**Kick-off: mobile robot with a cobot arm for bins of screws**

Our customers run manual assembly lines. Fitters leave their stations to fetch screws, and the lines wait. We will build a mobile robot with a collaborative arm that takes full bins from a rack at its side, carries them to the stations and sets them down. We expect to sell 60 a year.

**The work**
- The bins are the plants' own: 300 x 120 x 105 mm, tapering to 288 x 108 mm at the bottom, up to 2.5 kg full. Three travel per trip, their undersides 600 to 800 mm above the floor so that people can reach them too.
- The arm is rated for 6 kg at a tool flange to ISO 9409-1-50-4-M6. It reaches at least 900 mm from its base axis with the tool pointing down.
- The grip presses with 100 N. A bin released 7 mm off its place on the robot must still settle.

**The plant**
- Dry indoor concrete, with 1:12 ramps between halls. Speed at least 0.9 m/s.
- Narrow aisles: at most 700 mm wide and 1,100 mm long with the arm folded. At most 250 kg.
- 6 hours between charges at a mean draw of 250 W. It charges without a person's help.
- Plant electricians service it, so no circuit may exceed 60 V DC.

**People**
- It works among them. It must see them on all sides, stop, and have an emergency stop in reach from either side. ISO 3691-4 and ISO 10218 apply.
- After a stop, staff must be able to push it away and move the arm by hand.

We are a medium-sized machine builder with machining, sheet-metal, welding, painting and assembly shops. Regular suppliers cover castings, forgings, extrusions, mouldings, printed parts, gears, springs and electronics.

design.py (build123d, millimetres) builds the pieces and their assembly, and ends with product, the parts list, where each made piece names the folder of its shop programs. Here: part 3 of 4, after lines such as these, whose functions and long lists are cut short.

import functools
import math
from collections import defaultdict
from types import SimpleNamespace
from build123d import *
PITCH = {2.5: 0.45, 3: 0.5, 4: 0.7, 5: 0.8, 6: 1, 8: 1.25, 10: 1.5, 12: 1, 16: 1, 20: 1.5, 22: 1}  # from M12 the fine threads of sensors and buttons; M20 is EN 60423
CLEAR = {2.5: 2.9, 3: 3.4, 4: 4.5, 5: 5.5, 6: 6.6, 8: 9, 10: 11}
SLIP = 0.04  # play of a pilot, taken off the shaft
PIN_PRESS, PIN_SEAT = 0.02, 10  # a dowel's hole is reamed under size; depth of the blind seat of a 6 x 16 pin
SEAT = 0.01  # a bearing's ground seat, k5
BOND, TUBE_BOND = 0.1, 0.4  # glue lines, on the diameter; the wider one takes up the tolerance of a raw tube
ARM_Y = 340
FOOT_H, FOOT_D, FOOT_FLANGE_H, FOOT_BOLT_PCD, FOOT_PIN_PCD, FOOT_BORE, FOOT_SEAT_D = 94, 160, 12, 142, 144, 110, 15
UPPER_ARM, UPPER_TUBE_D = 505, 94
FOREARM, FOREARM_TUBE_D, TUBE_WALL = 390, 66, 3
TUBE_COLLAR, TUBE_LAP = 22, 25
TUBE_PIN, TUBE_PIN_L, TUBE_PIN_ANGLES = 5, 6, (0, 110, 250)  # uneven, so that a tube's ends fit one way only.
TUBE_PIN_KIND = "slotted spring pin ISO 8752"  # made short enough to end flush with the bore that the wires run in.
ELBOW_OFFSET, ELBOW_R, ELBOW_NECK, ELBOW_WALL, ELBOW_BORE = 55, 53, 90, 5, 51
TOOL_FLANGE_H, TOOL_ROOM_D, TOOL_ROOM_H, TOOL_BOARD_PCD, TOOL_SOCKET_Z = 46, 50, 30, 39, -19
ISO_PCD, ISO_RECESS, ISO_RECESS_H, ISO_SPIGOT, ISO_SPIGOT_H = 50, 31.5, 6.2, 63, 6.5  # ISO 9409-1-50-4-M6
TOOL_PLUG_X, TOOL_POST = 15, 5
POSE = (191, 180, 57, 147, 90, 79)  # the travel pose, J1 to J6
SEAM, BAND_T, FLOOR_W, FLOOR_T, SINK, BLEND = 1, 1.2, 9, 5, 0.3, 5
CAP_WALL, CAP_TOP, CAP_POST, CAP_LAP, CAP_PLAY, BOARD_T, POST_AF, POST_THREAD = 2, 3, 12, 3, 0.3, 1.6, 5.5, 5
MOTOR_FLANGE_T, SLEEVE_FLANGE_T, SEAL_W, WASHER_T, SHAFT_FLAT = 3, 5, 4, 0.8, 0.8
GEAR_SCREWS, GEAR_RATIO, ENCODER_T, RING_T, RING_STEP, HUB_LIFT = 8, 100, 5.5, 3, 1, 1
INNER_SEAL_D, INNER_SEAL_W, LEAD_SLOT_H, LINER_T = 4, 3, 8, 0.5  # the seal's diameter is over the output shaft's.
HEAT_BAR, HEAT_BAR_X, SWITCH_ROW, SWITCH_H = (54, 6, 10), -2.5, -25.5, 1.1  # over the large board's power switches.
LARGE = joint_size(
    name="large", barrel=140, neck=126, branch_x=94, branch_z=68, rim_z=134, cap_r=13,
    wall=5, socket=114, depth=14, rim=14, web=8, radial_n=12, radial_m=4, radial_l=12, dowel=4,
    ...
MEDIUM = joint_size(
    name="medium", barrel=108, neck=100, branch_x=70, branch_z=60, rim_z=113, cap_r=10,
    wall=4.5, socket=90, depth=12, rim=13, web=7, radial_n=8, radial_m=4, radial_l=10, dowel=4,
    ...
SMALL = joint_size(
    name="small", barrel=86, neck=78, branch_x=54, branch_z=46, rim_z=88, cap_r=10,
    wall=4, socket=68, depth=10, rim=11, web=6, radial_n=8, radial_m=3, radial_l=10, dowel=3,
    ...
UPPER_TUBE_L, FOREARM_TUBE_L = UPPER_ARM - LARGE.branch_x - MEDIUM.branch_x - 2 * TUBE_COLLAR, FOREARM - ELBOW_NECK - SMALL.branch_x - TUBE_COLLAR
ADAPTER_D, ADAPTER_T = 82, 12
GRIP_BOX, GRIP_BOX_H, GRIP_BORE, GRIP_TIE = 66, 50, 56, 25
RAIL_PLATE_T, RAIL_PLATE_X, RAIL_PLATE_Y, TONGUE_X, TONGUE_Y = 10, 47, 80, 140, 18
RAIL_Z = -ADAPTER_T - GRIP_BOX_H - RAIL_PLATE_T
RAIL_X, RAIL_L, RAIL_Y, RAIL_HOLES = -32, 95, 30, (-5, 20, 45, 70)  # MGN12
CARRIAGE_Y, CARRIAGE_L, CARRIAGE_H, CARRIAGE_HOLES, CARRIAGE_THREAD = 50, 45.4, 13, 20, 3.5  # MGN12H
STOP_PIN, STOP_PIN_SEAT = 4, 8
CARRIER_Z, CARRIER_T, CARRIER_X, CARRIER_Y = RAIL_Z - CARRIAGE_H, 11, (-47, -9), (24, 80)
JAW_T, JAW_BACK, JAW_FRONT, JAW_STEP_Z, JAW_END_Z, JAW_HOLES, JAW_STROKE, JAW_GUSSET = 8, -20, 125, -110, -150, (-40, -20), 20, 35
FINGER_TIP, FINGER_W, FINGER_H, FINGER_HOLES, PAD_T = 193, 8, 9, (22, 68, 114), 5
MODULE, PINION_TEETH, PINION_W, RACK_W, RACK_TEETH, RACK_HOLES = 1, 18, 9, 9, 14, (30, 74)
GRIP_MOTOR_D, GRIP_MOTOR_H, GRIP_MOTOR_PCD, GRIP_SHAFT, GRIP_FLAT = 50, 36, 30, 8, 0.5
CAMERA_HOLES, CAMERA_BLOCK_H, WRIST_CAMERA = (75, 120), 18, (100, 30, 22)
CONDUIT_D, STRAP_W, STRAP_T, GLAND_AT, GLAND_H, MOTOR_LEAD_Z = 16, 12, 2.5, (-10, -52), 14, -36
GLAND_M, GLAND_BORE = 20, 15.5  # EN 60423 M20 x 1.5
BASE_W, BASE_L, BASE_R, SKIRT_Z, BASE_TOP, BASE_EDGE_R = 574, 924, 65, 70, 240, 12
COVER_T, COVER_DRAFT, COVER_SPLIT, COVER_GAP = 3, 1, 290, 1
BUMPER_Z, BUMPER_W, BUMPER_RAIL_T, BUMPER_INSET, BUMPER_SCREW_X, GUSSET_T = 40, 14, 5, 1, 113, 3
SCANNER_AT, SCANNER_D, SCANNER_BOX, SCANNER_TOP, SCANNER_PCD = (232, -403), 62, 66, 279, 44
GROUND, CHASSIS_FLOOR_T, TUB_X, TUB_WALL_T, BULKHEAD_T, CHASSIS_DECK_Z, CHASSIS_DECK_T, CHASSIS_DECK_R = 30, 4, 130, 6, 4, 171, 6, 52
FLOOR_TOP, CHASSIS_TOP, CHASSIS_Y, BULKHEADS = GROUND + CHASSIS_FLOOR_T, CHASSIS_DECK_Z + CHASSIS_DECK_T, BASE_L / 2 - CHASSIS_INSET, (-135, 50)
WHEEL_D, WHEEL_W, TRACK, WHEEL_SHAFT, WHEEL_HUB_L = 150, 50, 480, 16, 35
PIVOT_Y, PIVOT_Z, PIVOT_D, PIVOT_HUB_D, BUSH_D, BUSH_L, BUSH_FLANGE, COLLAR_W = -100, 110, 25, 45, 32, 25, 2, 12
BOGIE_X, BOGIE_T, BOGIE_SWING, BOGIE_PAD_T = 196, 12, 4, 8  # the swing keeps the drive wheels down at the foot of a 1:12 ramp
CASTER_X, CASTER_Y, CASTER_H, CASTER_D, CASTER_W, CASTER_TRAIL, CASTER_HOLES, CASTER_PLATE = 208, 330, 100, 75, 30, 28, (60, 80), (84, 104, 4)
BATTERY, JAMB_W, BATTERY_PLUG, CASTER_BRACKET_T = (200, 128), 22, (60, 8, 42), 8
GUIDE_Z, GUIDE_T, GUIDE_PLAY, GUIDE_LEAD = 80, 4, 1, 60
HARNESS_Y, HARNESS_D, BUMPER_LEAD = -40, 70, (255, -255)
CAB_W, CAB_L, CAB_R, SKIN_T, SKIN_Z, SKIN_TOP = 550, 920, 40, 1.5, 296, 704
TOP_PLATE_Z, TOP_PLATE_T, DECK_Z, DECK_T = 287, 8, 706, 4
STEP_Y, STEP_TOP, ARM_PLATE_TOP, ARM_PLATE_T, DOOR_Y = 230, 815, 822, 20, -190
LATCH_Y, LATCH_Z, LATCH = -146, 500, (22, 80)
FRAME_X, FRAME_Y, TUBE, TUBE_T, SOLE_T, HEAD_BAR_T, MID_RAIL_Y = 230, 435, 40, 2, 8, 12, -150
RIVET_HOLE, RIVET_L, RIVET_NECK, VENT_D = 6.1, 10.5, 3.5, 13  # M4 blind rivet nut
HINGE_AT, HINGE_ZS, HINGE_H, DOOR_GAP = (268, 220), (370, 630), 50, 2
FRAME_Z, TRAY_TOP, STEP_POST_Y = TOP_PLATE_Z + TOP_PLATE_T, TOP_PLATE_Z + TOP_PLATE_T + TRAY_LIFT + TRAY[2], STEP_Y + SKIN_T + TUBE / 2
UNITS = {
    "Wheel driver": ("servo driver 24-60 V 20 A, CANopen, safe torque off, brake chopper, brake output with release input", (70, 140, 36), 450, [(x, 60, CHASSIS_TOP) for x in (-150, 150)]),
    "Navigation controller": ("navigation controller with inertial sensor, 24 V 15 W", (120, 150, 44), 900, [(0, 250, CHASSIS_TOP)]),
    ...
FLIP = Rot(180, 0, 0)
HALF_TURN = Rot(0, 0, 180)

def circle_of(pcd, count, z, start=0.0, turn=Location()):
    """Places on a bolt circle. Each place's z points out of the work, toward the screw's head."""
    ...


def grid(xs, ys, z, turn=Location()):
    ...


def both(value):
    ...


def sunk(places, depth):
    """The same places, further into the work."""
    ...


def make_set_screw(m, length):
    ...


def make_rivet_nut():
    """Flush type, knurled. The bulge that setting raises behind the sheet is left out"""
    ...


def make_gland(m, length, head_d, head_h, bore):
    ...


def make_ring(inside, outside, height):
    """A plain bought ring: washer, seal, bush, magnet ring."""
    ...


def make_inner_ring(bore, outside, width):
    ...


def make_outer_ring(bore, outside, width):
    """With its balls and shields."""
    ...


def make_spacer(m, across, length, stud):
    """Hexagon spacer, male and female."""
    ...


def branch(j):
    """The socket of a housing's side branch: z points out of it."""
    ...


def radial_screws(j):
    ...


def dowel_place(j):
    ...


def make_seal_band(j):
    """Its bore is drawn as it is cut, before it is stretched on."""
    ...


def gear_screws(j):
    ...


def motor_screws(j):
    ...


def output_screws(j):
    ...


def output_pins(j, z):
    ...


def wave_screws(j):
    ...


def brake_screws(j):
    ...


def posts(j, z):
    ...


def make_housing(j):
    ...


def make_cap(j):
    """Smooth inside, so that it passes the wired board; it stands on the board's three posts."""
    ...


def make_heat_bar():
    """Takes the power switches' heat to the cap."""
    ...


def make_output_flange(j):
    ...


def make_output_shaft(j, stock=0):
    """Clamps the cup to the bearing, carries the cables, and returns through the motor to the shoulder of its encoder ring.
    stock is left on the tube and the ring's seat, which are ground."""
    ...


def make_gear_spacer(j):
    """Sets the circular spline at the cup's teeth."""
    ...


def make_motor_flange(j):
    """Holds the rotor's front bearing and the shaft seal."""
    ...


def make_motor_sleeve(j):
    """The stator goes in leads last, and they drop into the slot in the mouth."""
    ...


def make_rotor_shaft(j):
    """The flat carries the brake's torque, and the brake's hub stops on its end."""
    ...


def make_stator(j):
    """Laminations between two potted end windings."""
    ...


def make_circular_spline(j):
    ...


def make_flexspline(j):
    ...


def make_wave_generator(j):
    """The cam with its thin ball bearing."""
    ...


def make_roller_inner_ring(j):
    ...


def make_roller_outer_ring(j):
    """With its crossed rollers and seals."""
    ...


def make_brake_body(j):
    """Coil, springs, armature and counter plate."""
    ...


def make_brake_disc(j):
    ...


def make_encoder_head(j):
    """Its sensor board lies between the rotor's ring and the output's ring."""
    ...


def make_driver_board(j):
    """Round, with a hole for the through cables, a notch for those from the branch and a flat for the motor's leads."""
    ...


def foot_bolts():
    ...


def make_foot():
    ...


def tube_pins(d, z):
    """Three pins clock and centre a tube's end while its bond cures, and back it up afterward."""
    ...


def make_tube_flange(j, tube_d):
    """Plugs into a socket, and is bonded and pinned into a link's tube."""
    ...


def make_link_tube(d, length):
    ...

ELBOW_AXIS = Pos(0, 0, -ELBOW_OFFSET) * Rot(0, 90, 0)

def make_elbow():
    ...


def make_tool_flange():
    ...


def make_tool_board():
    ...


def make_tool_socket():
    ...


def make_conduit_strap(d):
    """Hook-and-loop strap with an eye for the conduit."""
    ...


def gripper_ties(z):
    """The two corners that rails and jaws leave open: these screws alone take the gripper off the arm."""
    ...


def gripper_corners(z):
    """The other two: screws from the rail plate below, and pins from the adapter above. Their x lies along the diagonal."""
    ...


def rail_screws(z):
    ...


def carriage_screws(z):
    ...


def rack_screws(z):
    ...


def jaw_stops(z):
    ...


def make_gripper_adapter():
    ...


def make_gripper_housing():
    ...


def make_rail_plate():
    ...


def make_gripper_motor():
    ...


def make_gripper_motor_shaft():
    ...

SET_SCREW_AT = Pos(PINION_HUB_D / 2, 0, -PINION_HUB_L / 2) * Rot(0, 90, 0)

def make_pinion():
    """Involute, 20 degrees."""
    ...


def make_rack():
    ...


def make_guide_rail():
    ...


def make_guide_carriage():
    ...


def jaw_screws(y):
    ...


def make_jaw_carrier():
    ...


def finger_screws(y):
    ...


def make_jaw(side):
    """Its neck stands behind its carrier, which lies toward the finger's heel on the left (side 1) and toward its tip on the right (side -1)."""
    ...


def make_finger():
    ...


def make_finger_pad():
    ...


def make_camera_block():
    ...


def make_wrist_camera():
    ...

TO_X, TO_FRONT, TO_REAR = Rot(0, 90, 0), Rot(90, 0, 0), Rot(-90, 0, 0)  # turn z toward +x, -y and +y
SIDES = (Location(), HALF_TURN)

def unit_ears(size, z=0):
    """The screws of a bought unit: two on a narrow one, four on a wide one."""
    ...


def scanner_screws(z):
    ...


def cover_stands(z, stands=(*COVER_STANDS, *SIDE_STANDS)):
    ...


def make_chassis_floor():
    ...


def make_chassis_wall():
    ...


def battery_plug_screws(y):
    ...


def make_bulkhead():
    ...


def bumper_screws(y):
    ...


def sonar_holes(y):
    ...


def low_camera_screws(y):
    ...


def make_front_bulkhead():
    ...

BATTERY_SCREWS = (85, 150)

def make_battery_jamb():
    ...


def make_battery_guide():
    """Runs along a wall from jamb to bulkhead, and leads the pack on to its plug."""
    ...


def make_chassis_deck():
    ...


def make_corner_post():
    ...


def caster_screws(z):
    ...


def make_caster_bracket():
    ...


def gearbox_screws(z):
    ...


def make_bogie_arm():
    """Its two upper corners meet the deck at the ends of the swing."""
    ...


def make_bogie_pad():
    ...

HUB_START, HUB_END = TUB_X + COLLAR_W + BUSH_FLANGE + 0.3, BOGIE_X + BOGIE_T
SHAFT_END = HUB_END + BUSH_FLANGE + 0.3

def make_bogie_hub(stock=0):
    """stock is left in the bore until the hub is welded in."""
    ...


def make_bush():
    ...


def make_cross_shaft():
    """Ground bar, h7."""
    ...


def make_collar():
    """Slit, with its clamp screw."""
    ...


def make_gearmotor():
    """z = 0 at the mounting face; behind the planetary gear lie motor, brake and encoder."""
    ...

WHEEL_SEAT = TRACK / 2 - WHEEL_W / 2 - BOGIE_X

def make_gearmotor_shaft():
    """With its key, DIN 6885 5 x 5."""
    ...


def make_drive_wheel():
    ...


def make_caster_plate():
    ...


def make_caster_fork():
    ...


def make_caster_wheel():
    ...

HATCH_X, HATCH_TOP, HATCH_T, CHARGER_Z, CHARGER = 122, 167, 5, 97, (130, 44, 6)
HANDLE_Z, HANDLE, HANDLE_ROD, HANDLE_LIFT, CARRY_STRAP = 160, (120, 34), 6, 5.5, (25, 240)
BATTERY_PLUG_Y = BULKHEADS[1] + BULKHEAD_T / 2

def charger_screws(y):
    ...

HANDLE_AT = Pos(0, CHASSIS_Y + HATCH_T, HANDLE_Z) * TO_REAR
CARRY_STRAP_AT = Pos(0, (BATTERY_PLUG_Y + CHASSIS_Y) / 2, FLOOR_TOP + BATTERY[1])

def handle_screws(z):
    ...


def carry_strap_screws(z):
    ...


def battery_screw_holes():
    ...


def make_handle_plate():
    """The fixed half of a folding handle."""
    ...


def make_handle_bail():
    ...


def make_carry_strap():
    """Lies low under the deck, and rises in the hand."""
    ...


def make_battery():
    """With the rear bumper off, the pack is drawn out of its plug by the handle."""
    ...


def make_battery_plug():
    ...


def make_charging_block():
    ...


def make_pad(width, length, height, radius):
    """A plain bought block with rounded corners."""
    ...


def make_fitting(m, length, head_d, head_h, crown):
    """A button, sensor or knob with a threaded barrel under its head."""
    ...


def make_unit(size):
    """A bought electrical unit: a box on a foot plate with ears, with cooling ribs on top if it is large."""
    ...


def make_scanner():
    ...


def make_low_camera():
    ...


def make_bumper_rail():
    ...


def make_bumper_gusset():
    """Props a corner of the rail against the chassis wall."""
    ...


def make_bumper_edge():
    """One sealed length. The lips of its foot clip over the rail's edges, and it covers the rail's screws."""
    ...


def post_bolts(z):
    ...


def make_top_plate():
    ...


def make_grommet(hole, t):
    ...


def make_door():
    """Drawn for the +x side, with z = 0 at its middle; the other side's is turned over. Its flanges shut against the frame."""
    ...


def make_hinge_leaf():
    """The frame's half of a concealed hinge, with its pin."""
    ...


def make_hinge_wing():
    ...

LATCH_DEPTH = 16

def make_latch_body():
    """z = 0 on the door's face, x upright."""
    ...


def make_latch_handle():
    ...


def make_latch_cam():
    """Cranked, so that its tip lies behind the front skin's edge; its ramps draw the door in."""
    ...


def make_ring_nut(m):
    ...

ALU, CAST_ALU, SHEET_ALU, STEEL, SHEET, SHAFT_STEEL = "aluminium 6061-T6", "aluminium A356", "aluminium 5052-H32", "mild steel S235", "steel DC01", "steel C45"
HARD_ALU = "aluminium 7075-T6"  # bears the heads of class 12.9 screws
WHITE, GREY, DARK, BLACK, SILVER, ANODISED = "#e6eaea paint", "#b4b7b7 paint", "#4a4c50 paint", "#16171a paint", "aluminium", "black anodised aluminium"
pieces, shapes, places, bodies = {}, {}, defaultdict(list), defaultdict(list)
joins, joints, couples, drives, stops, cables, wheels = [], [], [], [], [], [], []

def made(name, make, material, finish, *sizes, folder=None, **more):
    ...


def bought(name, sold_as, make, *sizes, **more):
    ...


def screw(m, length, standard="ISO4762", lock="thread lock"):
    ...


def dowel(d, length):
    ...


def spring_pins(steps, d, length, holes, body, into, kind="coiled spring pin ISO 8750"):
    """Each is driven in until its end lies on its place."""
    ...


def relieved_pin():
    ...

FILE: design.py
def gland(name, m, length, *sizes):
    return bought(name, f"{name.lower()} M{m} x {PITCH[m]}", make_gland, m, length, *sizes, grams=m, finish="black plastic", threads=male(m, length))


def spacer(m, length, across=POST_AF, stud=POST_THREAD):
    threads = [{"male": True, "d": m, "pitch": PITCH[m], "from": [0, 0, 0], "to": [0, 0, -stud]}, *tapped([Pos(0, 0, length)], m, min(length - 0.5, 2.5 * m))]
    return bought(f"Spacer M{m}x{length}", f"hexagon spacer M{m} x {length}, male and female", make_spacer, m, across, length, stud, material="steel", finish="zinc steel", threads=threads)


def point(at, x=0, y=0, z=0):
    return [round(v, 4) for v in (at * Pos(x, y, z)).position]


def way(at, x=0, y=0, z=1):
    return [round(v, 6) for v in (at * Pos(x, y, z)).position - at.position]


def tapped(holes, m, depth):
    return [{"male": False, "d": m, "pitch": PITCH[m], "from": point(at), "to": point(at, z=-depth)} for at in holes]


def put(name, at, body="chassis"):
    """One copy of a piece, on a body."""
    places[name].append(at)
    bodies[body].append(copy := f"{name}-{len(places[name])}")
    return copy


def step(steps, copies, along=None, travel=60, **more):
    steps.append({"put": [copies] if isinstance(copies, str) else list(copies), **({"from": along, "travel": travel} if along else {}), **more})


def fit(steps, name, at, body="chassis", along=None, travel=60, to=(), how=None, **more):
    """Puts a copy in its place from a direction, and joins it to others."""
    step(steps, copy := put(name, at, body), along, travel, **more)
    joins.extend([copy, other, how] for other in ([to] if isinstance(to, str) else to))
    return copy


def fasten(steps, name, holes, body="chassis", frame=Location(), then=()):
    """Screws, each driven along its own axis; those that lie alike go in one step. then: their further way out."""
    alike, travel = defaultdict(list), shapes[name].bounding_box().size.Z + 2
    for hole in holes:
        alike[tuple(round(v, 4) + 0 for v in way(frame * hole))].append(put(name, frame * hole, body))
    for along, copies in alike.items():
        step(steps, copies, path=[[travel * v for v in along], *then]) if then else step(steps, copies, list(along), travel)
    return [copy for copies in alike.values() for copy in copies]


def group(steps, name, inner, along=None, travel=100, **more):
    """What was built aside goes in as one."""
    steps.append({"group": name, "steps": inner})
    step(steps, "@" + name, along, travel, **more)


def hinge(name, on, moves, at, **more):
    joints.append({"name": name, "type": "hinge", "on": on, "moves": moves, "at": point(at), "axis": way(at), **more})


def ball_bearing(steps, sizes, at, inner_body, outer_body, along, shaft):
    number = {35: 6807, 25: 6805, 17: 6803}[sizes[0]]
    sold_as, more = (f"BEARING {number}", {}) if number < 6806 else (f"deep groove ball bearing {number}-2RS, 35 x 47 x 7", {"material": "steel"})
    inner = put(bought(f"Bearing {number} inner ring", sold_as, make_inner_ring, *sizes, **more), at, inner_body)
    outer = put(bought(f"Bearing {number} outer ring", sold_as, make_outer_ring, *sizes, **more), at, outer_body)
    step(steps, [inner, outer], along)
    joins.append([inner, shaft, "press"])
    return outer


def joint_module(name, j, at, out_at, case, out):
    """One joint, built aside: its housing is on the body case, its output flange on the body out. Gives its steps.
    The round cup meets the circular spline first; the wave generator goes in last, with the motor, turning slowly."""
    size, rotor, rear, front, steps = j.name.capitalize(), f"{name} rotor", way(at), way(at, z=-1), []
    share = "Small" if j is SMALL else "Large"
    steel, gear_name = {"material": "steel"}, f"strain wave reducer, cup component set size {j.gear}, {GEAR_RATIO}:1"
    motor_name = f"frameless servo motor {j.stator_d} x {j.stator_l}, 48 V, {j.motor_nm} N m"
    brake_name, roller_name = f"spring-applied brake 24 V, {j.brake_nm} N m", f"crossed roller bearing {j.boss_bore} x {j.bearing_d} x {j.bearing_w} with mounting holes"

    turning = []
    shaft = fit(turning, made(f"{size} rotor shaft", make_rotor_shaft, SHAFT_STEEL, "steel", j), at, rotor)
    magnets = fit(turning, bought(f"{size} motor rotor", motor_name, make_ring, j.seat_d, j.gap_d - 1, j.stator_l - 6, **steel), at * Pos(0, 0, j.stator_z + 3), rotor, rear, 70, shaft, "glue")
    ball_bearing(turning, j.front, at * Pos(0, 0, j.front_z), rotor, case, front, shaft)
    rear_ring = ball_bearing(turning, j.rear, at * Pos(0, 0, j.rear_z), rotor, case, rear, shaft)
    seal = bought(f"{share} inner seal", f"rotary lip seal {j.tube_d} x {j.tube_d + INNER_SEAL_D} x {INNER_SEAL_W}, PTFE, spring-energised", make_ring, j.tube_d - SLIP, j.tube_d + INNER_SEAL_D + 0.1, INNER_SEAL_W, material="PTFE", finish="black plastic")
    fit(turning, seal, at * Pos(0, 0, j.nose_z), rotor, front, 15, shaft, "press")  # keeps the gear's grease from brake and encoders

    still = []
    sleeve = fit(still, made(f"{size} motor sleeve", make_motor_sleeve, ALU, SILVER, j), at, case)
    stator = fit(still, bought(f"{size} motor stator", motor_name, make_stator, j, finish="copper", **steel), at, case, front, 40, sleeve, "glue")
    fit(still, bought(f"{share} wave washer", f"wave spring washer for bearings of {j.rear[1]}, 0.3 thick, 2 high when free", make_ring, j.rear[1] - 3.6, j.rear[1] - 0.3, WASHER_T, material="spring steel"),
        at * Pos(0, 0, j.rear_z + j.rear[2]), case, front, 50)  # drawn as the room that it is pressed into

    motor = []
    flange = fit(motor, made(f"{size} motor flange", make_motor_flange, ALU, SILVER, j), at, case)
    group(motor, rotor, turning, rear)
    fit(motor, bought(f"{share} shaft seal", f"rotary shaft seal G {j.front[0]} x {j.seal_d} x {SEAL_W}, NBR", make_ring, j.front[0] + SEAT, j.seal_d + 0.2, SEAL_W, material="rubber NBR", finish="black rubber"), at * Pos(0, 0, j.wall_z + 0.5), case, front, 30, flange, "press")
    group(motor, f"{name} stator", still, rear)
    joins.append([rear_ring, sleeve, "glue"])  # retaining compound, which sets under the wave washer's preload
    brake = put(bought(f"{size} brake", brake_name, make_brake_body, j, finish="blackened steel", **steel), at * Pos(0, 0, j.brake_z), case)
    disc = put(bought(f"{size} brake disc", brake_name, make_brake_disc, j, **steel), at * Pos(0, 0, j.brake_z), rotor)
    step(motor, [brake, disc], rear, 30)
    ring = bought(f"{share} motor encoder ring", f"incremental encoder ring {j.rear[0]} x {j.ring_d}", make_ring, j.rear[0] - SEAT, j.ring_d, RING_T, **steel)
    fit(motor, ring, at * Pos(0, 0, j.encoder_z + 0.5), rotor, rear, 10, shaft, "press")  # home against the brake's hub, which it holds on
    head = bought(f"{size} encoder head", f"dual encoder read head {j.brake_d}, 3.3 V, with non-volatile turn counter", make_encoder_head, j, material="FR4", finish="green plastic")
    fit(motor, head, at * Pos(0, 0, j.encoder_z), case, rear, 10)
    fasten(motor, screw(3, j.brake_screw), brake_screws(j), case, at)
    wave = fit(motor, bought(f"{size} wave generator", gear_name, make_wave_generator, j, **steel), at, rotor, front, 30)
    fasten(motor, screw(3, j.wave_l), wave_screws(j), rotor, at)

    output = []
    tube = fit(output, made(f"{size} output shaft", make_output_shaft, SHAFT_STEEL, "steel", j), out_at, out)
    cup = fit(output, bought(f"{size} flexspline", gear_name, make_flexspline, j, **steel), out_at, out, front, 90)
    inner = put(bought(f"{size} output bearing inner ring", roller_name, make_roller_inner_ring, j, **steel), out_at, out)
    step(output, [put(bought(f"{size} output bearing outer ring", roller_name, make_roller_outer_ring, j, **steel), at, case), inner], front, 50)
    spring_pins(output, j.pin, j.pin_l, [out_at * p for p in output_pins(j, (j.clamp_z - j.pin_l) / 2)], out, [tube, cup, inner])

    fit(steps, made(f"{size} joint housing", make_housing, CAST_ALU, WHITE, j), at, case)
    fit(steps, bought(f"{size} circular spline", gear_name, make_circular_spline, j, **steel), at, case, front, 80)
    fit(steps, made(f"{size} gear spacer", make_gear_spacer, ALU, SILVER, j), at, case, front, 80)
    group(steps, f"{name} output", output, front, 150)
    fasten(steps, screw(j.gear_m, j.gear_l), sunk(gear_screws(j), j.gear_m + 0.5), case, at)
    face = fit(steps, made(f"{size} output flange", make_output_flange, HARD_ALU, ANODISED, j), out_at, out, front, 20)
    fasten(steps, screw(j.out_m, j.out_l, lock="class 12.9, thread lock"), output_screws(j), out, out_at)
    coupling_dowel(steps, j, out_at, out, face)
    group(steps, f"{name} motor", motor, rear, 120)
    fasten(steps, screw(j.motor_m, j.motor_l), motor_screws(j), case, at)
    ring = bought(f"{share} output encoder ring", f"absolute encoder ring {j.tube_d - RING_STEP} x {j.ring_d}", make_ring, j.tube_d - RING_STEP - SEAT, j.ring_d, RING_T, **steel)
    fit(steps, ring, out_at * Pos(0, 0, j.output_end - RING_T), out, rear, 30, tube, "press")
    length, way_d = j.web + j.output_end + 1.5, j.bore - 2 * LINER_T  # the wires twist in the liner, clear of the shaft's edges
    liner = bought(f"{size} cable liner", f"nylon tube {j.bore} x {way_d:g}, {length:.0f} long", make_ring, way_d, j.bore - BOND, length, material="PA12", finish="white plastic")
    fit(steps, liner, out_at * Pos(0, 0, -j.web - 0.5), out, front, 150, tube, "glue")
    fasten(steps, spacer(3, j.post_l), posts(j, j.post_z), case, at)
    fit(steps, made(f"{share} driver board", make_driver_board, "FR4", "green plastic", j), at * Pos(0, 0, j.board_z), case, rear, 20)
    fasten(steps, spacer(3, CAP_POST), posts(j, j.board_z + BOARD_T), case, at)

    hinge(rotor, case, rotor, at)
    couples.append({"follows": rotor, "drive": name, "ratio": -GEAR_RATIO, "between": [wave, cup], "unit": True})
    drives.append({"joint": name, "by": [stator, magnets], "rated": j.rated, "peak": j.peak, "speed": j.speed, "brake": True})
    return steps


def close_joint(order, name, j, at, case):
    """A cap goes on when the leads to both neighbours are threaded and made fast. The wrists lose too little heat to need a metal one."""
    steps, rear, front = [], way(at), way(at, z=-1)
    cap = fit(steps, made(f"{j.name.capitalize()} joint cap", make_cap, "PA12" if j is SMALL else ALU, WHITE, j), at, case)
    if j is not SMALL:
        seat, gap = at * Pos(HEAT_BAR_X, SWITCH_ROW, j.ceiling_z), CAP_POST - HEAT_BAR[2] - SWITCH_H
        bar = fit(steps, made("Heat bar", make_heat_bar, ALU, SILVER), seat, case, front, 30, cap, "glue")  # heat-conducting adhesive
        pad = bought("Gap pad", f"insulating thermal gap pad {HEAT_BAR[0]} x {HEAT_BAR[1]}, 1.25 thick when free, self-adhesive", make_pad, *HEAT_BAR[:2], gap, 0.5, material="silicone rubber", finish="#c9a0a8 rubber")
        fit(steps, pad, seat * Pos(0, 0, -HEAT_BAR[2] - gap), case, front, 30, bar, "glue")
    group(order, f"{name} cap", steps, rear, 35)
    fasten(order, screw(3, 8, "ISO10642"), posts(j, j.cap_z - SINK), case, at)


def coupling_dowel(steps, j, at, body, flange):
    fit(steps, dowel(j.dowel, 2 * j.dowel + 2), at * dowel_place(j) * Pos(0, 0, -3), body, way(at, z=-1), 12, flange, "press")


def couple_up(steps, j, at, body, colour):
    """The ring of radial screws of a coupling, and the band that is stretched over it."""
    fasten(steps, screw(j.radial_m, j.radial_l, "ISO10642"), radial_screws(j), body, at)
    finish = {"grey": "#9a9da0 rubber", "navy": "#101a48 rubber", "black": "black rubber"}[colour]
    band = made(f"{j.name.capitalize()} {colour} seal band", make_seal_band, "rubber EPDM", finish, j, folder=f"{j.name}_seal_band")
    step(steps, put(band, at, body), in_place="opened")


def link_tube(name, steps, d, length, at, body, along, to):
    tube = fit(steps, made(f"{name} tube", make_link_tube, ALU, WHITE, d, length), at, body, along, 60, to, "glue")
    spring_pins(steps, TUBE_PIN, TUBE_PIN_L, [at * p for p in tube_pins(d, TUBE_LAP / 2)], body, [tube, to], TUBE_PIN_KIND)
    return tube


def tube_flange(name, steps, j, d, at, body, along=None, to=()):
    flange = fit(steps, made(name, make_tube_flange, ALU, WHITE, j, d), at, body, along, 60, to, "glue")
    coupling_dowel(steps, j, at, body, flange)
    if to:
        spring_pins(steps, TUBE_PIN, TUBE_PIN_L, [at * p for p in tube_pins(d, TUBE_COLLAR + TUBE_LAP / 2)], body, [to, flange], TUBE_PIN_KIND)
    return flange

def build_gripper(order, at):
    """The gripper is built and tried on the bench; on the arm it takes two pins and two screws."""
    body, down, up, unit = "tool", way(at, z=-1), way(at), []
    adapter = fit(pinned := [], made("Gripper adapter", make_gripper_adapter, ALU, ANODISED), at, body)
    fit(pinned, relieved_pin(), at * Pos(ISO_PCD / 2, 0, -PIN_SEAT), body, up, 20, adapter, "press")
    for place, pin in zip(gripper_corners(PIN_SEAT - ADAPTER_T), (dowel(6, 16), relieved_pin())):
        fit(pinned, pin, at * place, body, down, 20, adapter, "press")
    group(order, "gripper adapter", pinned, down, 20)
    fasten(order, screw(6, 12), circle_of(ISO_PCD, 4, 7 - ADAPTER_T, 45, FLIP), body, at)

    plate = fit(unit, made("Gripper rail plate", make_rail_plate, ALU, ANODISED), at, body)
    sold_as, seat = "servo gear motor 24 V 20 W, 50:1 planetary, with encoder, brake and driver", at * Pos(0, 0, RAIL_Z + RAIL_PLATE_T)
    case = put(bought("Gripper motor", sold_as, make_gripper_motor, grams=210, finish=BLACK, threads=tapped(circle_of(GRIP_MOTOR_PCD, 4, 0, 45, FLIP), 3, 8)), seat, body)
    shaft = put(bought("Gripper motor shaft", sold_as, make_gripper_motor_shaft, grams=15, material="steel"), seat, "gripper pinion")
    step(unit, [case, shaft], up, 40)
    fasten(unit, screw(3, 12), circle_of(GRIP_MOTOR_PCD, 4, RAIL_Z + 4, 45, FLIP), body, at)
    pinion = fit(unit, made("Gripper pinion", make_pinion, SHAFT_STEEL, "steel"), hub := at * Pos(0, 0, RAIL_Z - 3 - PINION_W), "gripper pinion", down, 25, shaft, "glue")  # retaining compound
    fasten(unit, bought("Set screw M3x4, thread lock", "ISO4026 M3x4", make_set_screw, 3, 4), [SET_SCREW_AT], "gripper pinion", hub)
    fit(unit, made("Gripper housing", make_gripper_housing, ALU, DARK), at, body, up, 50)
    fasten(unit, screw(4, 12), gripper_corners(RAIL_Z + 5), body, at)
    fasten(unit, gland("Cable gland", 8, 5, 12, 9, 4), [Pos(GRIP_BOX / 2, 0, MOTOR_LEAD_Z) * TO_X], body, at)
    fit(unit, made("Camera block", make_camera_block, ALU, SILVER), at, body, down, 20)
    holes = grid(CAMERA_HOLES, [0], RAIL_Z - CAMERA_BLOCK_H)
    fit(unit, bought("Wrist camera", "depth camera and code reader, 4 W, Ethernet with PoE IEEE 802.3af", make_wrist_camera, grams=110, finish="#2b2c30 plastic", threads=tapped(holes, 4, 9)), at, body, down, 20)
    fasten(unit, screw(4, 35), grid(CAMERA_HOLES, [0], RAIL_Z + RAIL_PLATE_T), body, at)
    fasten(unit, gland("Conduit gland", GLAND_M, RAIL_PLATE_T, 26, GLAND_H, GLAND_BORE), [Pos(*GLAND_AT, RAIL_Z + RAIL_PLATE_T)], body, at)

    pitch = MODULE * PINION_TEETH / 2
    hinge("grip", body, "gripper pinion", at, range=[0, math.degrees(JAW_STROKE / pitch)])
    drives.append({"joint": "grip", "by": [case, shaft], "rated": 2, "peak": 2.7, "speed": 160, "brake": True})  # the peak is the driver's current limit: 150 N a jaw, less friction
    for side, turn in (("left", Location()), ("right", HALF_TURN)):
        jaw, frame, hand, sign = f"{side} jaw", at * turn, [], 1 if side == "left" else -1
        fit(unit, bought("Guide rail", f"miniature profile rail MGN12 x {RAIL_L}", make_guide_rail, material="steel"), frame, body, down, 30)
        fasten(unit, screw(3, 12), rail_screws(RAIL_Z - 3.5), body, frame)
        block_holes = tapped(carriage_screws(CARRIER_Z), 3, CARRIAGE_THREAD)
        carriage = fit(unit, bought("Guide carriage", "profile rail carriage MGN12H", make_guide_carriage, material="steel", threads=block_holes), frame, jaw, way(frame, 0, 1, 0), 60)
        pins = [fit(unit, dowel(STOP_PIN, 16), frame * p, body, down, 20, plate, "press") for p in jaw_stops(RAIL_Z + STOP_PIN_SEAT)]
        fit(hand, made("Jaw carrier", make_jaw_carrier, ALU, SILVER), frame, jaw)
        rack = fit(hand, made("Jaw rack", make_rack, SHAFT_STEEL, "steel"), frame, jaw, up, 20)
        fasten(hand, screw(3, 16), rack_screws(CARRIER_Z - CARRIER_T), jaw, frame)
        group(unit, f"{side} carrier", hand, down, 30)
        fasten(unit, screw(3, 14), carriage_screws(CARRIER_Z - CARRIER_T), jaw, frame)
        outward, inward, face, blade = way(frame, 0, 1, 0), way(frame, 0, -1, 0), CARRIER_Y[1], []
        fit(blade, made(f"{side.capitalize()} jaw", make_jaw, ALU, SILVER, sign), at * Pos(0, sign * (face + JAW_T / 2), 0), jaw)
        finger = fit(blade, made("Finger", make_finger, ALU, ANODISED), at * Pos(0, sign * (face - FINGER_W / 2), 0), jaw, inward, 20)
        fasten(blade, screw(4, 16, "ISO7380"), [p * Rot(90 - 90 * sign, 0, 0) for p in finger_screws(sign * (face + JAW_T))], jaw, at)
        fit(blade, made("Finger pad", make_finger_pad, "rubber NBR", "black rubber"), at * Pos(0, sign * (face - FINGER_W - PAD_T / 2), 0), jaw, inward, 10, finger, "glue")
        group(unit, f"{side} finger", blade, outward, 30)
        fasten(unit, screw(4, 16, "ISO7380"), jaw_screws(face + JAW_T), jaw, frame)
        joints.append({"name": jaw, "type": "slide", "on": body, "moves": jaw, "at": point(frame, RAIL_X, CARRIAGE_Y, RAIL_Z - 4), "axis": inward, "range": [0, JAW_STROKE]})
        couples.append({"follows": jaw, "drive": "grip", "ratio": math.radians(pitch), "between": [rack, pinion]})
        stops.extend({"joint": jaw, "at": end, "between": [carriage, pin]} for end, pin in zip((0, JAW_STROKE), pins))
    group(order, "gripper", unit, down, 30)
    fasten(order, screw(6, 70), gripper_ties(RAIL_Z), body, at, then=[way(at, z=-60)])


def build_arm(order):
    """From the foot outward. A module's frame has z along its axis toward the cap, and x along its branch."""
    L, M, S = LARGE, MEDIUM, SMALL
    turn = [Rot(0, 0, q) for q in POSE]
    foot = Pos(0, ARM_Y, ARM_PLATE_TOP)
    out1 = foot * Pos(0, 0, FOOT_H)
    j1 = out1 * turn[0]
    out2 = j1 * branch(L)
    j2 = out2 * turn[1]
    j3 = j2 * Pos(UPPER_ARM, 0, L.branch_z - M.branch_z) * HALF_TURN
    out3 = j3 * turn[2]
    j4 = out3 * Pos(FOREARM, 0, S.branch_z - ELBOW_OFFSET) * Rot(0, 180, 0)
    out4 = j4 * turn[3]
    j5 = out4 * branch(S).inverse()
    out5 = j5 * turn[4]
    j6 = out5 * branch(S).inverse()
    out6 = j6 * turn[5]
    face = out6 * Pos(0, 0, -TOOL_FLANGE_H)
    links = ["chassis", "shoulder", "upper arm", "forearm", "wrist 1", "wrist 2", "tool"]
    # The bare arm has two turns each, about the travel pose in which the wires are laid untwisted. With the camera's conduit strapped on, the safety
    # limits in the controller are set to J1 -60 to 150, J2 -90 to 30, J3 -120 to 20, J4 +-90, J5 +-45 and J6 -180 to 45, which serve shelves at the side
    # and all three nests. They ask 565, 610 and 520 mm of the conduit's three loops, which have 630, 620 and 600 and slide in the straps' eyes
    for k, at in enumerate((j1, j2, j3, j4, j5, j6)):
        hinge(f"J{k + 1}", links[k], links[k + 1], at if k < 2 else at * FLIP, range=[-360, 360])

    fit(order, made("Arm foot", make_foot, ALU, GREY), foot, along=[0, 0, 1])
    fasten(order, screw(8, 30), foot_bolts(), frame=foot)
    group(order, "J1 module", joint_module("J1", L, j1, out1, "shoulder", "chassis"), way(j1))
    couple_up(order, L, out1, "chassis", "grey")
    group(order, "J2 module", joint_module("J2", L, j2, out2, "upper arm", "shoulder"), way(j2))
    couple_up(order, L, out2, "shoulder", "grey")

    low, high, link = j2 * branch(L), j3 * branch(M), []
    first = tube_flange("Shoulder tube flange", link, L, UPPER_TUBE_D, low, "upper arm")
    tube = link_tube("Upper arm", link, UPPER_TUBE_D, UPPER_TUBE_L, low * Pos(0, 0, TUBE_COLLAR), "upper arm", way(low), first)
    tube_flange("Elbow tube flange", link, M, UPPER_TUBE_D, high, "upper arm", way(low), tube)
    group(order, "upper arm link", link, way(low))
    couple_up(order, L, low, "upper arm", "navy")
    group(order, "J3 module", joint_module("J3", M, j3, out3, "upper arm", "forearm"), way(low))
    couple_up(order, M, high, "upper arm", "navy")

    near, far, link = out3 * ELBOW_AXIS, j4 * branch(S), []
    first = fit(link, made("Elbow casting", make_elbow, CAST_ALU, WHITE), out3, "forearm")
    tube = link_tube("Forearm", link, FOREARM_TUBE_D, FOREARM_TUBE_L, near * Pos(0, 0, ELBOW_NECK) * HALF_TURN, "forearm", way(near), first)
    tube_flange("Wrist tube flange", link, S, FOREARM_TUBE_D, far, "forearm", way(near), tube)
    group(order, "forearm link", link, way(j3, z=-1))
    couple_up(order, M, out3, "forearm", "grey")
    group(order, "J4 module", joint_module("J4", S, j4, out4, "forearm", "wrist 1"), way(near))
    couple_up(order, S, far, "forearm", "navy")
    group(order, "J5 module", joint_module("J5", S, j5, out5, "wrist 1", "wrist 2"), way(j4, z=-1), 30)
    couple_up(order, S, out4, "wrist 1", "black")
    group(order, "J6 module", joint_module("J6", S, j6, out6, "wrist 2", "tool"), way(j5, z=-1), 30)
    couple_up(order, S, out5, "wrist 2", "grey")

    end, stands = [], circle_of(TOOL_BOARD_PCD, 2, -TOOL_ROOM_H, 90)
    fit(end, made("Tool flange", make_tool_flange, ALU, WHITE), out6, "tool")
    fasten(end, spacer(3, TOOL_POST), stands, "tool", out6)
    fit(end, made("Tool board", make_tool_board, "FR4", "green plastic"), out6 * Pos(0, 0, TOOL_POST - TOOL_ROOM_H), "tool", way(j6), 40)
    fasten(end, screw(3, 5, "ISO7380"), sunk(stands, -TOOL_POST - BOARD_T), "tool", out6)
    socket = bought("Tool socket", "M8 panel socket, 8 poles, mounting thread M12 x 1", make_tool_socket, grams=8, finish=BLACK, threads=male(12, 10))
    fasten(end, socket, [Pos(S.neck / 2, 0, TOOL_SOCKET_Z) * Rot(0, 90, 0)], "tool", out6)
    group(order, "tool end", end, way(j6, z=-1), 30)
    couple_up(order, S, out6, "tool", "grey")
    modules = list(zip(("shoulder", "upper arm", "upper arm", "forearm", "wrist 1", "wrist 2"), (j1, j2, j3, j4, j5, j6), (L, L, M, S, S, S)))
    for k, (case, at, j) in enumerate(modules):
        close_joint(order, f"J{k + 1}", j, at, case)
    build_gripper(order, face)
    straps = [("upper arm", low * Pos(0, 0, 72) * Rot(0, 0, 90), UPPER_TUBE_D), ("forearm", near * Pos(0, 0, ELBOW_NECK + 12) * Rot(0, 0, 155), FOREARM_TUBE_D)]
    for (body, at, d), tube in zip(straps, ("Upper arm tube-1", "Forearm tube-1")):
        step(order, strap := put(bought(f"Conduit strap {d}", f"hook-and-loop strap with conduit eye, for {d} tube", make_conduit_strap, d, material="fabric", finish="black rubber"), at, body), in_place="wound")
        joins.append([strap, tube, "tie"])  # closed by its hooks and loops
    return SimpleNamespace(**locals())


def male(m, length):
    return [{"male": True, "d": m, "pitch": PITCH.get(m, 1), "from": [0, 0, 0], "to": [0, 0, -length]}]


def fitting(name, sold_as, finish, m, length, *head):
    return bought(name, sold_as, make_fitting, m, length, *head, grams=25, finish=finish, threads=male(m, length))


def ring_nut(m):
    return bought(f"Ring nut M{m}", f"ring nut M{m} x 1", make_ring_nut, m, material="brass C360", finish="chrome", threads=[{"male": False, "d": m, "pitch": 1, "from": [0, 0, 5], "to": [0, 0, 0]}])


def rivet_nuts(steps, holes, into):
    nut = bought("Rivet nut M4", "blind rivet nut M4, steel, knurled, flush head", make_rivet_nut, material="steel", finish="zinc steel", threads=tapped([Pos(0, 0, -RIVET_NECK)], 4, RIVET_L - RIVET_NECK))
    joins.extend([copy, into, "crimp"] for copy in fasten(steps, nut, holes))


def grommet(steps, hole, t, at, into):
    ring = bought(f"Grommet {hole}x{t}", f"open grommet for a {hole} hole in {t} thick", make_grommet, hole, t, material="rubber EPDM", finish="black rubber")
    fit(steps, ring, at, along=way(at), travel=t + 10, to=into, how="snap")


def washer(m, outside, t):
    return bought(f"Washer {m}x{outside}", f"large washer M{m}, {outside} x {t}", make_ring, CLEAR[m] - 0.2, outside, t, material="steel", finish="zinc steel")


ABOVE, BELOW, FRONT, REAR = [0, 0, 1], [0, 0, -1], [0, -1, 0], [0, 1, 0]
HERE = Location()


def mount_units(steps, z, length):
    for name, (sold_as, size, grams, stands) in UNITS.items():
        for at in (Pos(*at) for at in stands if at[2] == z):
            fit(steps, bought(name, sold_as, make_unit, size, grams=grams, finish=DARK if name != "Arm controller" else GREY), at, along=ABOVE, travel=size[2] + 140)
            fasten(steps, screw(4, length), unit_ears(size, 2), frame=at)


def caster(steps, name, at, body):
    """A swivel caster under a pad."""
    sold_as, axle = f"swivel caster {CASTER_D}, urethane, 120 kg, plate {CASTER_PLATE[1]} x {CASTER_PLATE[0]}", at * Pos(0, CASTER_TRAIL, CASTER_D / 2) * TO_X
    parts = [put(bought("Caster plate", sold_as, make_caster_plate, material="steel", finish="zinc steel"), at, body),
             put(bought("Caster fork", sold_as, make_caster_fork, material="steel", finish="zinc steel"), at, f"{name} fork"),
             put(bought("Caster wheel", sold_as, make_caster_wheel, grams=260, finish="#55575a rubber"), axle, f"{name} wheel")]
    step(steps, parts, BELOW, 20)
    fasten(steps, screw(8, 12), caster_screws(CASTER_H - CASTER_PLATE[2]), body, at)
    hinge(f"{name} swivel", body, f"{name} fork", at * Pos(0, 0, CASTER_H - 14))
    hinge(f"{name} wheel", f"{name} fork", f"{name} wheel", axle)
    wheels.append([f"{name} wheel", parts[2]])


def build_base(order):
    frame = []
    floor = fit(frame, made("Chassis floor", make_chassis_floor, STEEL, BLACK), HERE)
    walls = [fit(frame, made("Chassis wall", make_chassis_wall, STEEL, BLACK), Pos(x, 0, 0), along=ABOVE, to=floor, how="weld") for x in both(TUB_X - TUB_WALL_T / 2)]
    for y in BULKHEADS:
        fit(frame, made("Bulkhead", make_bulkhead, STEEL, BLACK), Pos(0, y, 0), along=ABOVE, travel=150, to=[floor, *walls], how="weld")
    fit(frame, made("Front bulkhead", make_front_bulkhead, STEEL, BLACK), HERE, along=ABOVE, travel=150, to=[floor, *walls], how="weld")
    for x, wall in zip(both(BUMPER_SCREW_X), walls):
        fit(frame, made("Battery jamb", make_battery_jamb, STEEL, BLACK), Pos(x, 0, 0), along=ABOVE, travel=150, to=[floor, wall], how="weld")
    for turn, wall in zip((Rot(0, 180, 0), HERE), walls):
        fit(frame, made("Battery guide", make_battery_guide, STEEL, BLACK), Pos(0, 0, GUIDE_Z) * turn, along=ABOVE, travel=110, to=wall, how="weld")
    deck = fit(frame, made("Chassis deck", make_chassis_deck, STEEL, BLACK), HERE, along=ABOVE, to=walls, how="weld")
    for at in post_bolts(0):
        fit(frame, made("Corner post", make_corner_post, STEEL, BLACK), at * SIDES[at.position.X < 0], along=ABOVE, to=deck, how="weld")
    for x in both(CASTER_X):
        fit(frame, made("Caster bracket", make_caster_bracket, STEEL, BLACK), Pos(x, CASTER_Y, 0), along=BELOW, travel=20, to=deck, how="weld")
    group(order, "chassis weldment", frame)
    plug = bought("Battery plug", "blind-mate battery plug, floating 2 each way, two poles 60 V 50 A and three signal pins", make_battery_plug, grams=60, finish="black plastic", threads=tapped(battery_plug_screws(BATTERY_PLUG_Y), 4, BATTERY_PLUG[1] - 1))
    fit(order, plug, HERE, along=REAR, travel=420)
    fasten(order, screw(4, 10), battery_plug_screws(BATTERY_PLUG_Y - BULKHEAD_T), then=[[0, -30, 0], [0, 0, 150]])

    for side in SIDES:
        at = side * Pos(*SCANNER_AT)
        fit(order, bought("Laser scanner", "safety laser scanner 275 deg, 24 V 4 W, scan data by Ethernet", make_scanner, grams=650, finish="#0c0d14 plastic", threads=tapped(scanner_screws(CHASSIS_TOP), 5, 9)), at, along=ABOVE)
        fasten(order, screw(5, 12), scanner_screws(CHASSIS_DECK_Z), frame=at)

    pivot = Pos(0, PIVOT_Y, PIVOT_Z)
    shaft = fit(order, made("Cross shaft", make_cross_shaft, SHAFT_STEEL, "steel"), pivot * TO_X, along=[1, 0, 0], travel=2 * SHAFT_END)
    for name, sign in (("left", 1), ("right", -1)):
        bogie, outward, turn, welded = f"{name} bogie", [sign, 0, 0], Rot(0, 90 * sign, 0), []
        fit(order, bought("Shaft collar", f"slit clamp collar {PIVOT_D} x 45 x {COLLAR_W}", make_collar, material="steel", finish="blackened steel"), pivot * turn * Pos(0, 0, TUB_X), along=outward, travel=100, to=shaft, how="clamp")
        arm = fit(welded, made("Bogie arm", make_bogie_arm, STEEL, BLACK), Pos(sign * (BOGIE_X + BOGIE_T / 2), 0, 0), bogie)
        hub = fit(welded, made("Bogie hub", make_bogie_hub, STEEL, BLACK), pivot * turn, bogie, [-sign, 0, 0], 20, arm, "weld")
        fit(welded, made("Bogie pad", make_bogie_pad, STEEL, BLACK), Pos(sign * CASTER_X, -CASTER_Y, 0), bogie, BELOW, 20, arm, "weld")
        for at in (Pos(0, 0, HUB_START) * FLIP, Pos(0, 0, HUB_END)):
            bush = bought("Bogie bush", f"flanged sintered bronze bush {PIVOT_D} x {BUSH_D} x {BUSH_L}", make_bush, material="sintered bronze")
            fit(welded, bush, pivot * turn * at, bogie, way(turn * at), 30, hub, "press")
        axle, wheel = Pos(0, 0, WHEEL_D / 2) * turn * Pos(0, 0, BOGIE_X), f"{name} wheel"
        sold_as, end = "servo gear motor 48 V 400 W, 1.27 N m, planetary 20:1, with encoder and 1.5 N m brake", WHEEL_SEAT + WHEEL_HUB_L
        case = put(bought("Wheel gearmotor", sold_as, make_gearmotor, grams=2900, finish=BLACK, threads=tapped(gearbox_screws(0), 5, 10)), axle, bogie)
        output = put(bought("Wheel gearmotor shaft", sold_as, make_gearmotor_shaft, material="steel", threads=tapped([Pos(0, 0, end - 0.5)], 5, 15)), axle, wheel)
        step(welded, [case, output], [-sign, 0, 0], 70)
        fasten(welded, screw(5, 20), gearbox_screws(BOGIE_T), bogie, axle)
        tyre = fit(welded, bought("Drive wheel", f"drive wheel {WHEEL_D} x {WHEEL_W}, urethane tread, keyed bore {WHEEL_SHAFT}", make_drive_wheel, grams=2000, finish="black rubber"), axle * Pos(0, 0, WHEEL_SEAT), wheel, outward, 45)
        fit(welded, washer(5, 28, 3), axle * Pos(0, 0, end), wheel, outward, 20)
        fasten(welded, screw(5, 16), [Pos(0, 0, end + 3)], wheel, axle)
        caster(welded, f"{name} front caster", Pos(sign * CASTER_X, -CASTER_Y, 0), bogie)
        group(order, bogie, welded, outward, 280)
        fit(order, washer(8, 36, 3), pivot * turn * Pos(0, 0, SHAFT_END), along=outward, travel=20)
        fasten(order, screw(8, 16), [Pos(0, 0, SHAFT_END + 3)], frame=pivot * turn)
        caster(order, f"{name} rear caster", Pos(sign * CASTER_X, CASTER_Y, 0), "chassis")
        hinge(bogie, "chassis", bogie, Pos(sign * (HUB_START + HUB_END) / 2, 0, 0) * pivot * TO_X, range=list(both(BOGIE_SWING)), holds_by="load")
        stops.extend({"joint": bogie, "at": end, "between": [arm, deck]} for end in both(BOGIE_SWING))
        hinge(wheel, bogie, wheel, Pos(sign * TRACK / 2, 0, WHEEL_D / 2) * TO_X)
        drives.append({"joint": wheel, "by": [case, output], "rated": 23, "peak": 44, "speed": 840, "brake": True})
        wheels.append([wheel, tyre])

    holes = low_camera_screws(TUB_WALL_T + 2 - CHASSIS_Y)
    fit(order, bought("Low camera", "obstacle depth camera 24 V 2 W", make_low_camera, grams=70, finish="#3c3e42 plastic"), HERE, path=[[0, 45, 0], [0, 0, 150]])
    fasten(order, screw(4, 8), holes, then=[[0, 35, 0], [0, 0, 150]])
    holes = sonar_holes(-CHASSIS_Y)
    fasten(order, fitting("Status lamp", "signal lamp M16, white, 24 V 0.5 W", "white plastic", 16, 30, 16, 0.8, 0.5), holes[:1])
    fasten(order, fitting("Ultrasonic sensor", "ultrasonic sensor M16, 24 V 0.5 W", "#2b2c30 plastic", 16, 30, 16, 0.8, 0.5), holes[1:])
    step(order, [put(ring_nut(16), at * FLIP) for at in sunk(holes, TUB_WALL_T)], path=[[0, 45, 0], [0, 0, 150]])
    mount_units(order, CHASSIS_TOP, 8)

    fasten(order, spacer(5, BASE_TOP - COVER_T - CHASSIS_TOP, 10, 6), cover_stands(CHASSIS_TOP))

    pack, face = [], CHASSIS_Y + HATCH_T
    knob, plate = Pos(84, face, 140) * TO_REAR, Pos(0, face, CHARGER_Z) * TO_REAR
    fit(pack, bought("Battery", "lithium iron phosphate battery 51.2 V 30 Ah, with protection board, fuse, thermistors and CAN gauge", make_battery, grams=15000, finish=GREY,
                     threads=tapped(charger_screws(face), 4, 10) + tapped([knob], 16, 12) + tapped(battery_screw_holes(), 5, 10)), HERE)
    holder = fit(pack, bought("Charging block", "charging contact block 60 V 30 A", make_charging_block, grams=50, finish="black plastic"), plate, along=REAR, travel=10)
    for x in both(26):
        fit(pack, bought("Charging contact", "copper contact plate 44 x 30", make_pad, 44, 30, 2, 3, material="copper"), plate * Pos(x, 0, CHARGER[2]), along=REAR, travel=10, to=holder, how="glue")  # the block comes with them moulded in
    fasten(pack, screw(4, 10, "ISO7380"), charger_screws(face + CHARGER[2] - 2.5))
    fasten(pack, fitting("Isolator switch", "rotary isolator switch 60 V 63 A", "#b02020 plastic", 16, 10, 30, 8, 3), [knob])
    sold_as = f"folding handle {HANDLE[0]}, spring-loaded, stops at 90 degrees, 50 kg"
    halves = [put(bought("Handle plate", sold_as, make_handle_plate, material="steel", finish="zinc steel"), HANDLE_AT),
              put(bought("Handle bail", sold_as, make_handle_bail, material="steel", finish="zinc steel"), HANDLE_AT, "battery handle")]
    step(pack, halves, REAR, 15)
    fasten(pack, screw(5, 10, "ISO7380"), handle_screws(2), frame=HANDLE_AT)
    hinge("battery handle", "chassis", "battery handle", HANDLE_AT * Pos(0, 0, HANDLE_LIFT) * TO_X, range=[0, 90], holds_by=halves)
    fit(pack, bought("Carrying strap", f"strap handle {CARRY_STRAP[1]} x {CARRY_STRAP[0]}, 50 kg", make_carry_strap, grams=45, finish="black plastic"), CARRY_STRAP_AT, along=ABOVE, travel=10)
    fasten(pack, screw(5, 10, "ISO7380"), carry_strap_screws(2), frame=CARRY_STRAP_AT)
    group(order, "battery pack", pack, REAR, 420)
    fasten(order, screw(6, 12, "ISO7380"), [Pos(x, face, z) * TO_REAR for x in both(BUMPER_SCREW_X) for z in BATTERY_SCREWS])

    for side, name in zip(SIDES, ("front", "rear")):
        bumper = []
        rail = fit(bumper, made("Bumper rail", make_bumper_rail, STEEL, BLACK), side)
        for turn in (HERE, Rot(0, 180, 0)):
            fit(bumper, made("Bumper gusset", make_bumper_gusset, STEEL, BLACK), side * Pos(0, 0, BUMPER_Z + 10) * turn, along=ABOVE, travel=30, to=rail, how="weld")
        group(order, f"{name} bumper", bumper, way(side, 0, -1, 0), 200)
        fasten(order, screw(6, 12, "ISO10642"), sunk(bumper_screws(BUMPER_INSET - BASE_L / 2), SINK), frame=side)
        edge = bought("Bumper edge", "safety contact edge with clip foot, EPDM, 8.2 kOhm", make_bumper_edge, grams=380, material="rubber EPDM", finish="black rubber")
        fit(order, edge, side, along=way(side, 0, -1, 0), travel=200, to=rail, how="clamp")
    close_base(order)
    plate = fit(order, made("Top plate", make_top_plate, SHEET_ALU, WHITE), HERE, along=ABOVE)
    fasten(order, screw(10, 20), post_bolts(FRAME_Z))
    grommet(order, HARNESS_D, TOP_PLATE_T, Pos(0, HARNESS_Y, FRAME_Z), plate)


def build_door(order, name, turn, front_skin, rear_skin):
    at, door, handle, steps = Pos(0, 0, LATCH_Z) * turn, f"{name} door", f"{name} latch", []
    outward, inward = way(at, 1, 0, 0), way(at, -1, 0, 0)
    panel = fit(steps, made("Door", make_door, SHEET, WHITE), at, door)
    hinges = [at * Pos(0, 0, z - LATCH_Z) for z in HINGE_ZS]
    for place in hinges:
        sold_as = "concealed weld-on hinge 50, steel"
        leaf = put(bought("Hinge leaf", sold_as, make_hinge_leaf, material=STEEL), place)
        wing = put(bought("Hinge wing", sold_as, make_hinge_wing, material=STEEL), place, door)
        step(steps, [leaf, wing], inward, 20)
        joins.append([wing, panel, "weld"])
    seat, sold_as = at * Pos(CAB_W / 2, LATCH_Y, 0) * TO_X, "quarter-turn latch with wing handle and detent"
    case = put(bought("Latch body", sold_as, make_latch_body, material="zinc", finish=BLACK, threads=male(19, LATCH_DEPTH)), seat, door)
    grip = put(bought("Latch handle", sold_as, make_latch_handle, material="zinc", finish=BLACK, threads=tapped([Pos(0, 0, -LATCH_DEPTH - 2.8) * FLIP], 4, 10)), seat, handle)
    step(steps, [case, grip], outward, 25)
    fasten(steps, ring_nut(19), [Pos(0, 0, -SKIN_T) * FLIP], door, seat)
    cam = fit(steps, bought("Latch cam", "cranked cam for quarter-turn latch", make_latch_cam, material="steel", finish="zinc steel"), seat, handle, inward, 10)
    under = seat * Pos(0, 0, -LATCH_DEPTH - 3.05) * FLIP
    fit(steps, washer(4, 12, 1), under, handle, inward, 10)
    fasten(steps, screw(4, 10), [Pos(0, 0, 1)], handle, under)
    group(order, door, steps, path=[[0, -5, 0], [90 * outward[0], 0, 0]])
    for place in hinges:
        fasten(order, screw(4, 14), [Pos(FRAME_X, STEP_Y + SKIN_T - 3, z) * TO_FRONT for z in both(15)], frame=place, then=[[0, -80, 0], [60 * inward[0], 0, 0], [0, 0, 450]])
    wide = round(2 * math.degrees(math.atan2(STEP_Y - HINGE_AT[1], CAB_W / 2 - HINGE_AT[0])), 1)
    hinge(door, "chassis", door, at * Pos(*HINGE_AT, 0), range=[0, wide], after={handle: 90}, holds_by=[cam, front_skin])
    hinge(handle, door, handle, seat, range=[0, 90], holds_by=[case, grip])
    stops.append({"joint": door, "at": wide, "between": [panel, rear_skin]})
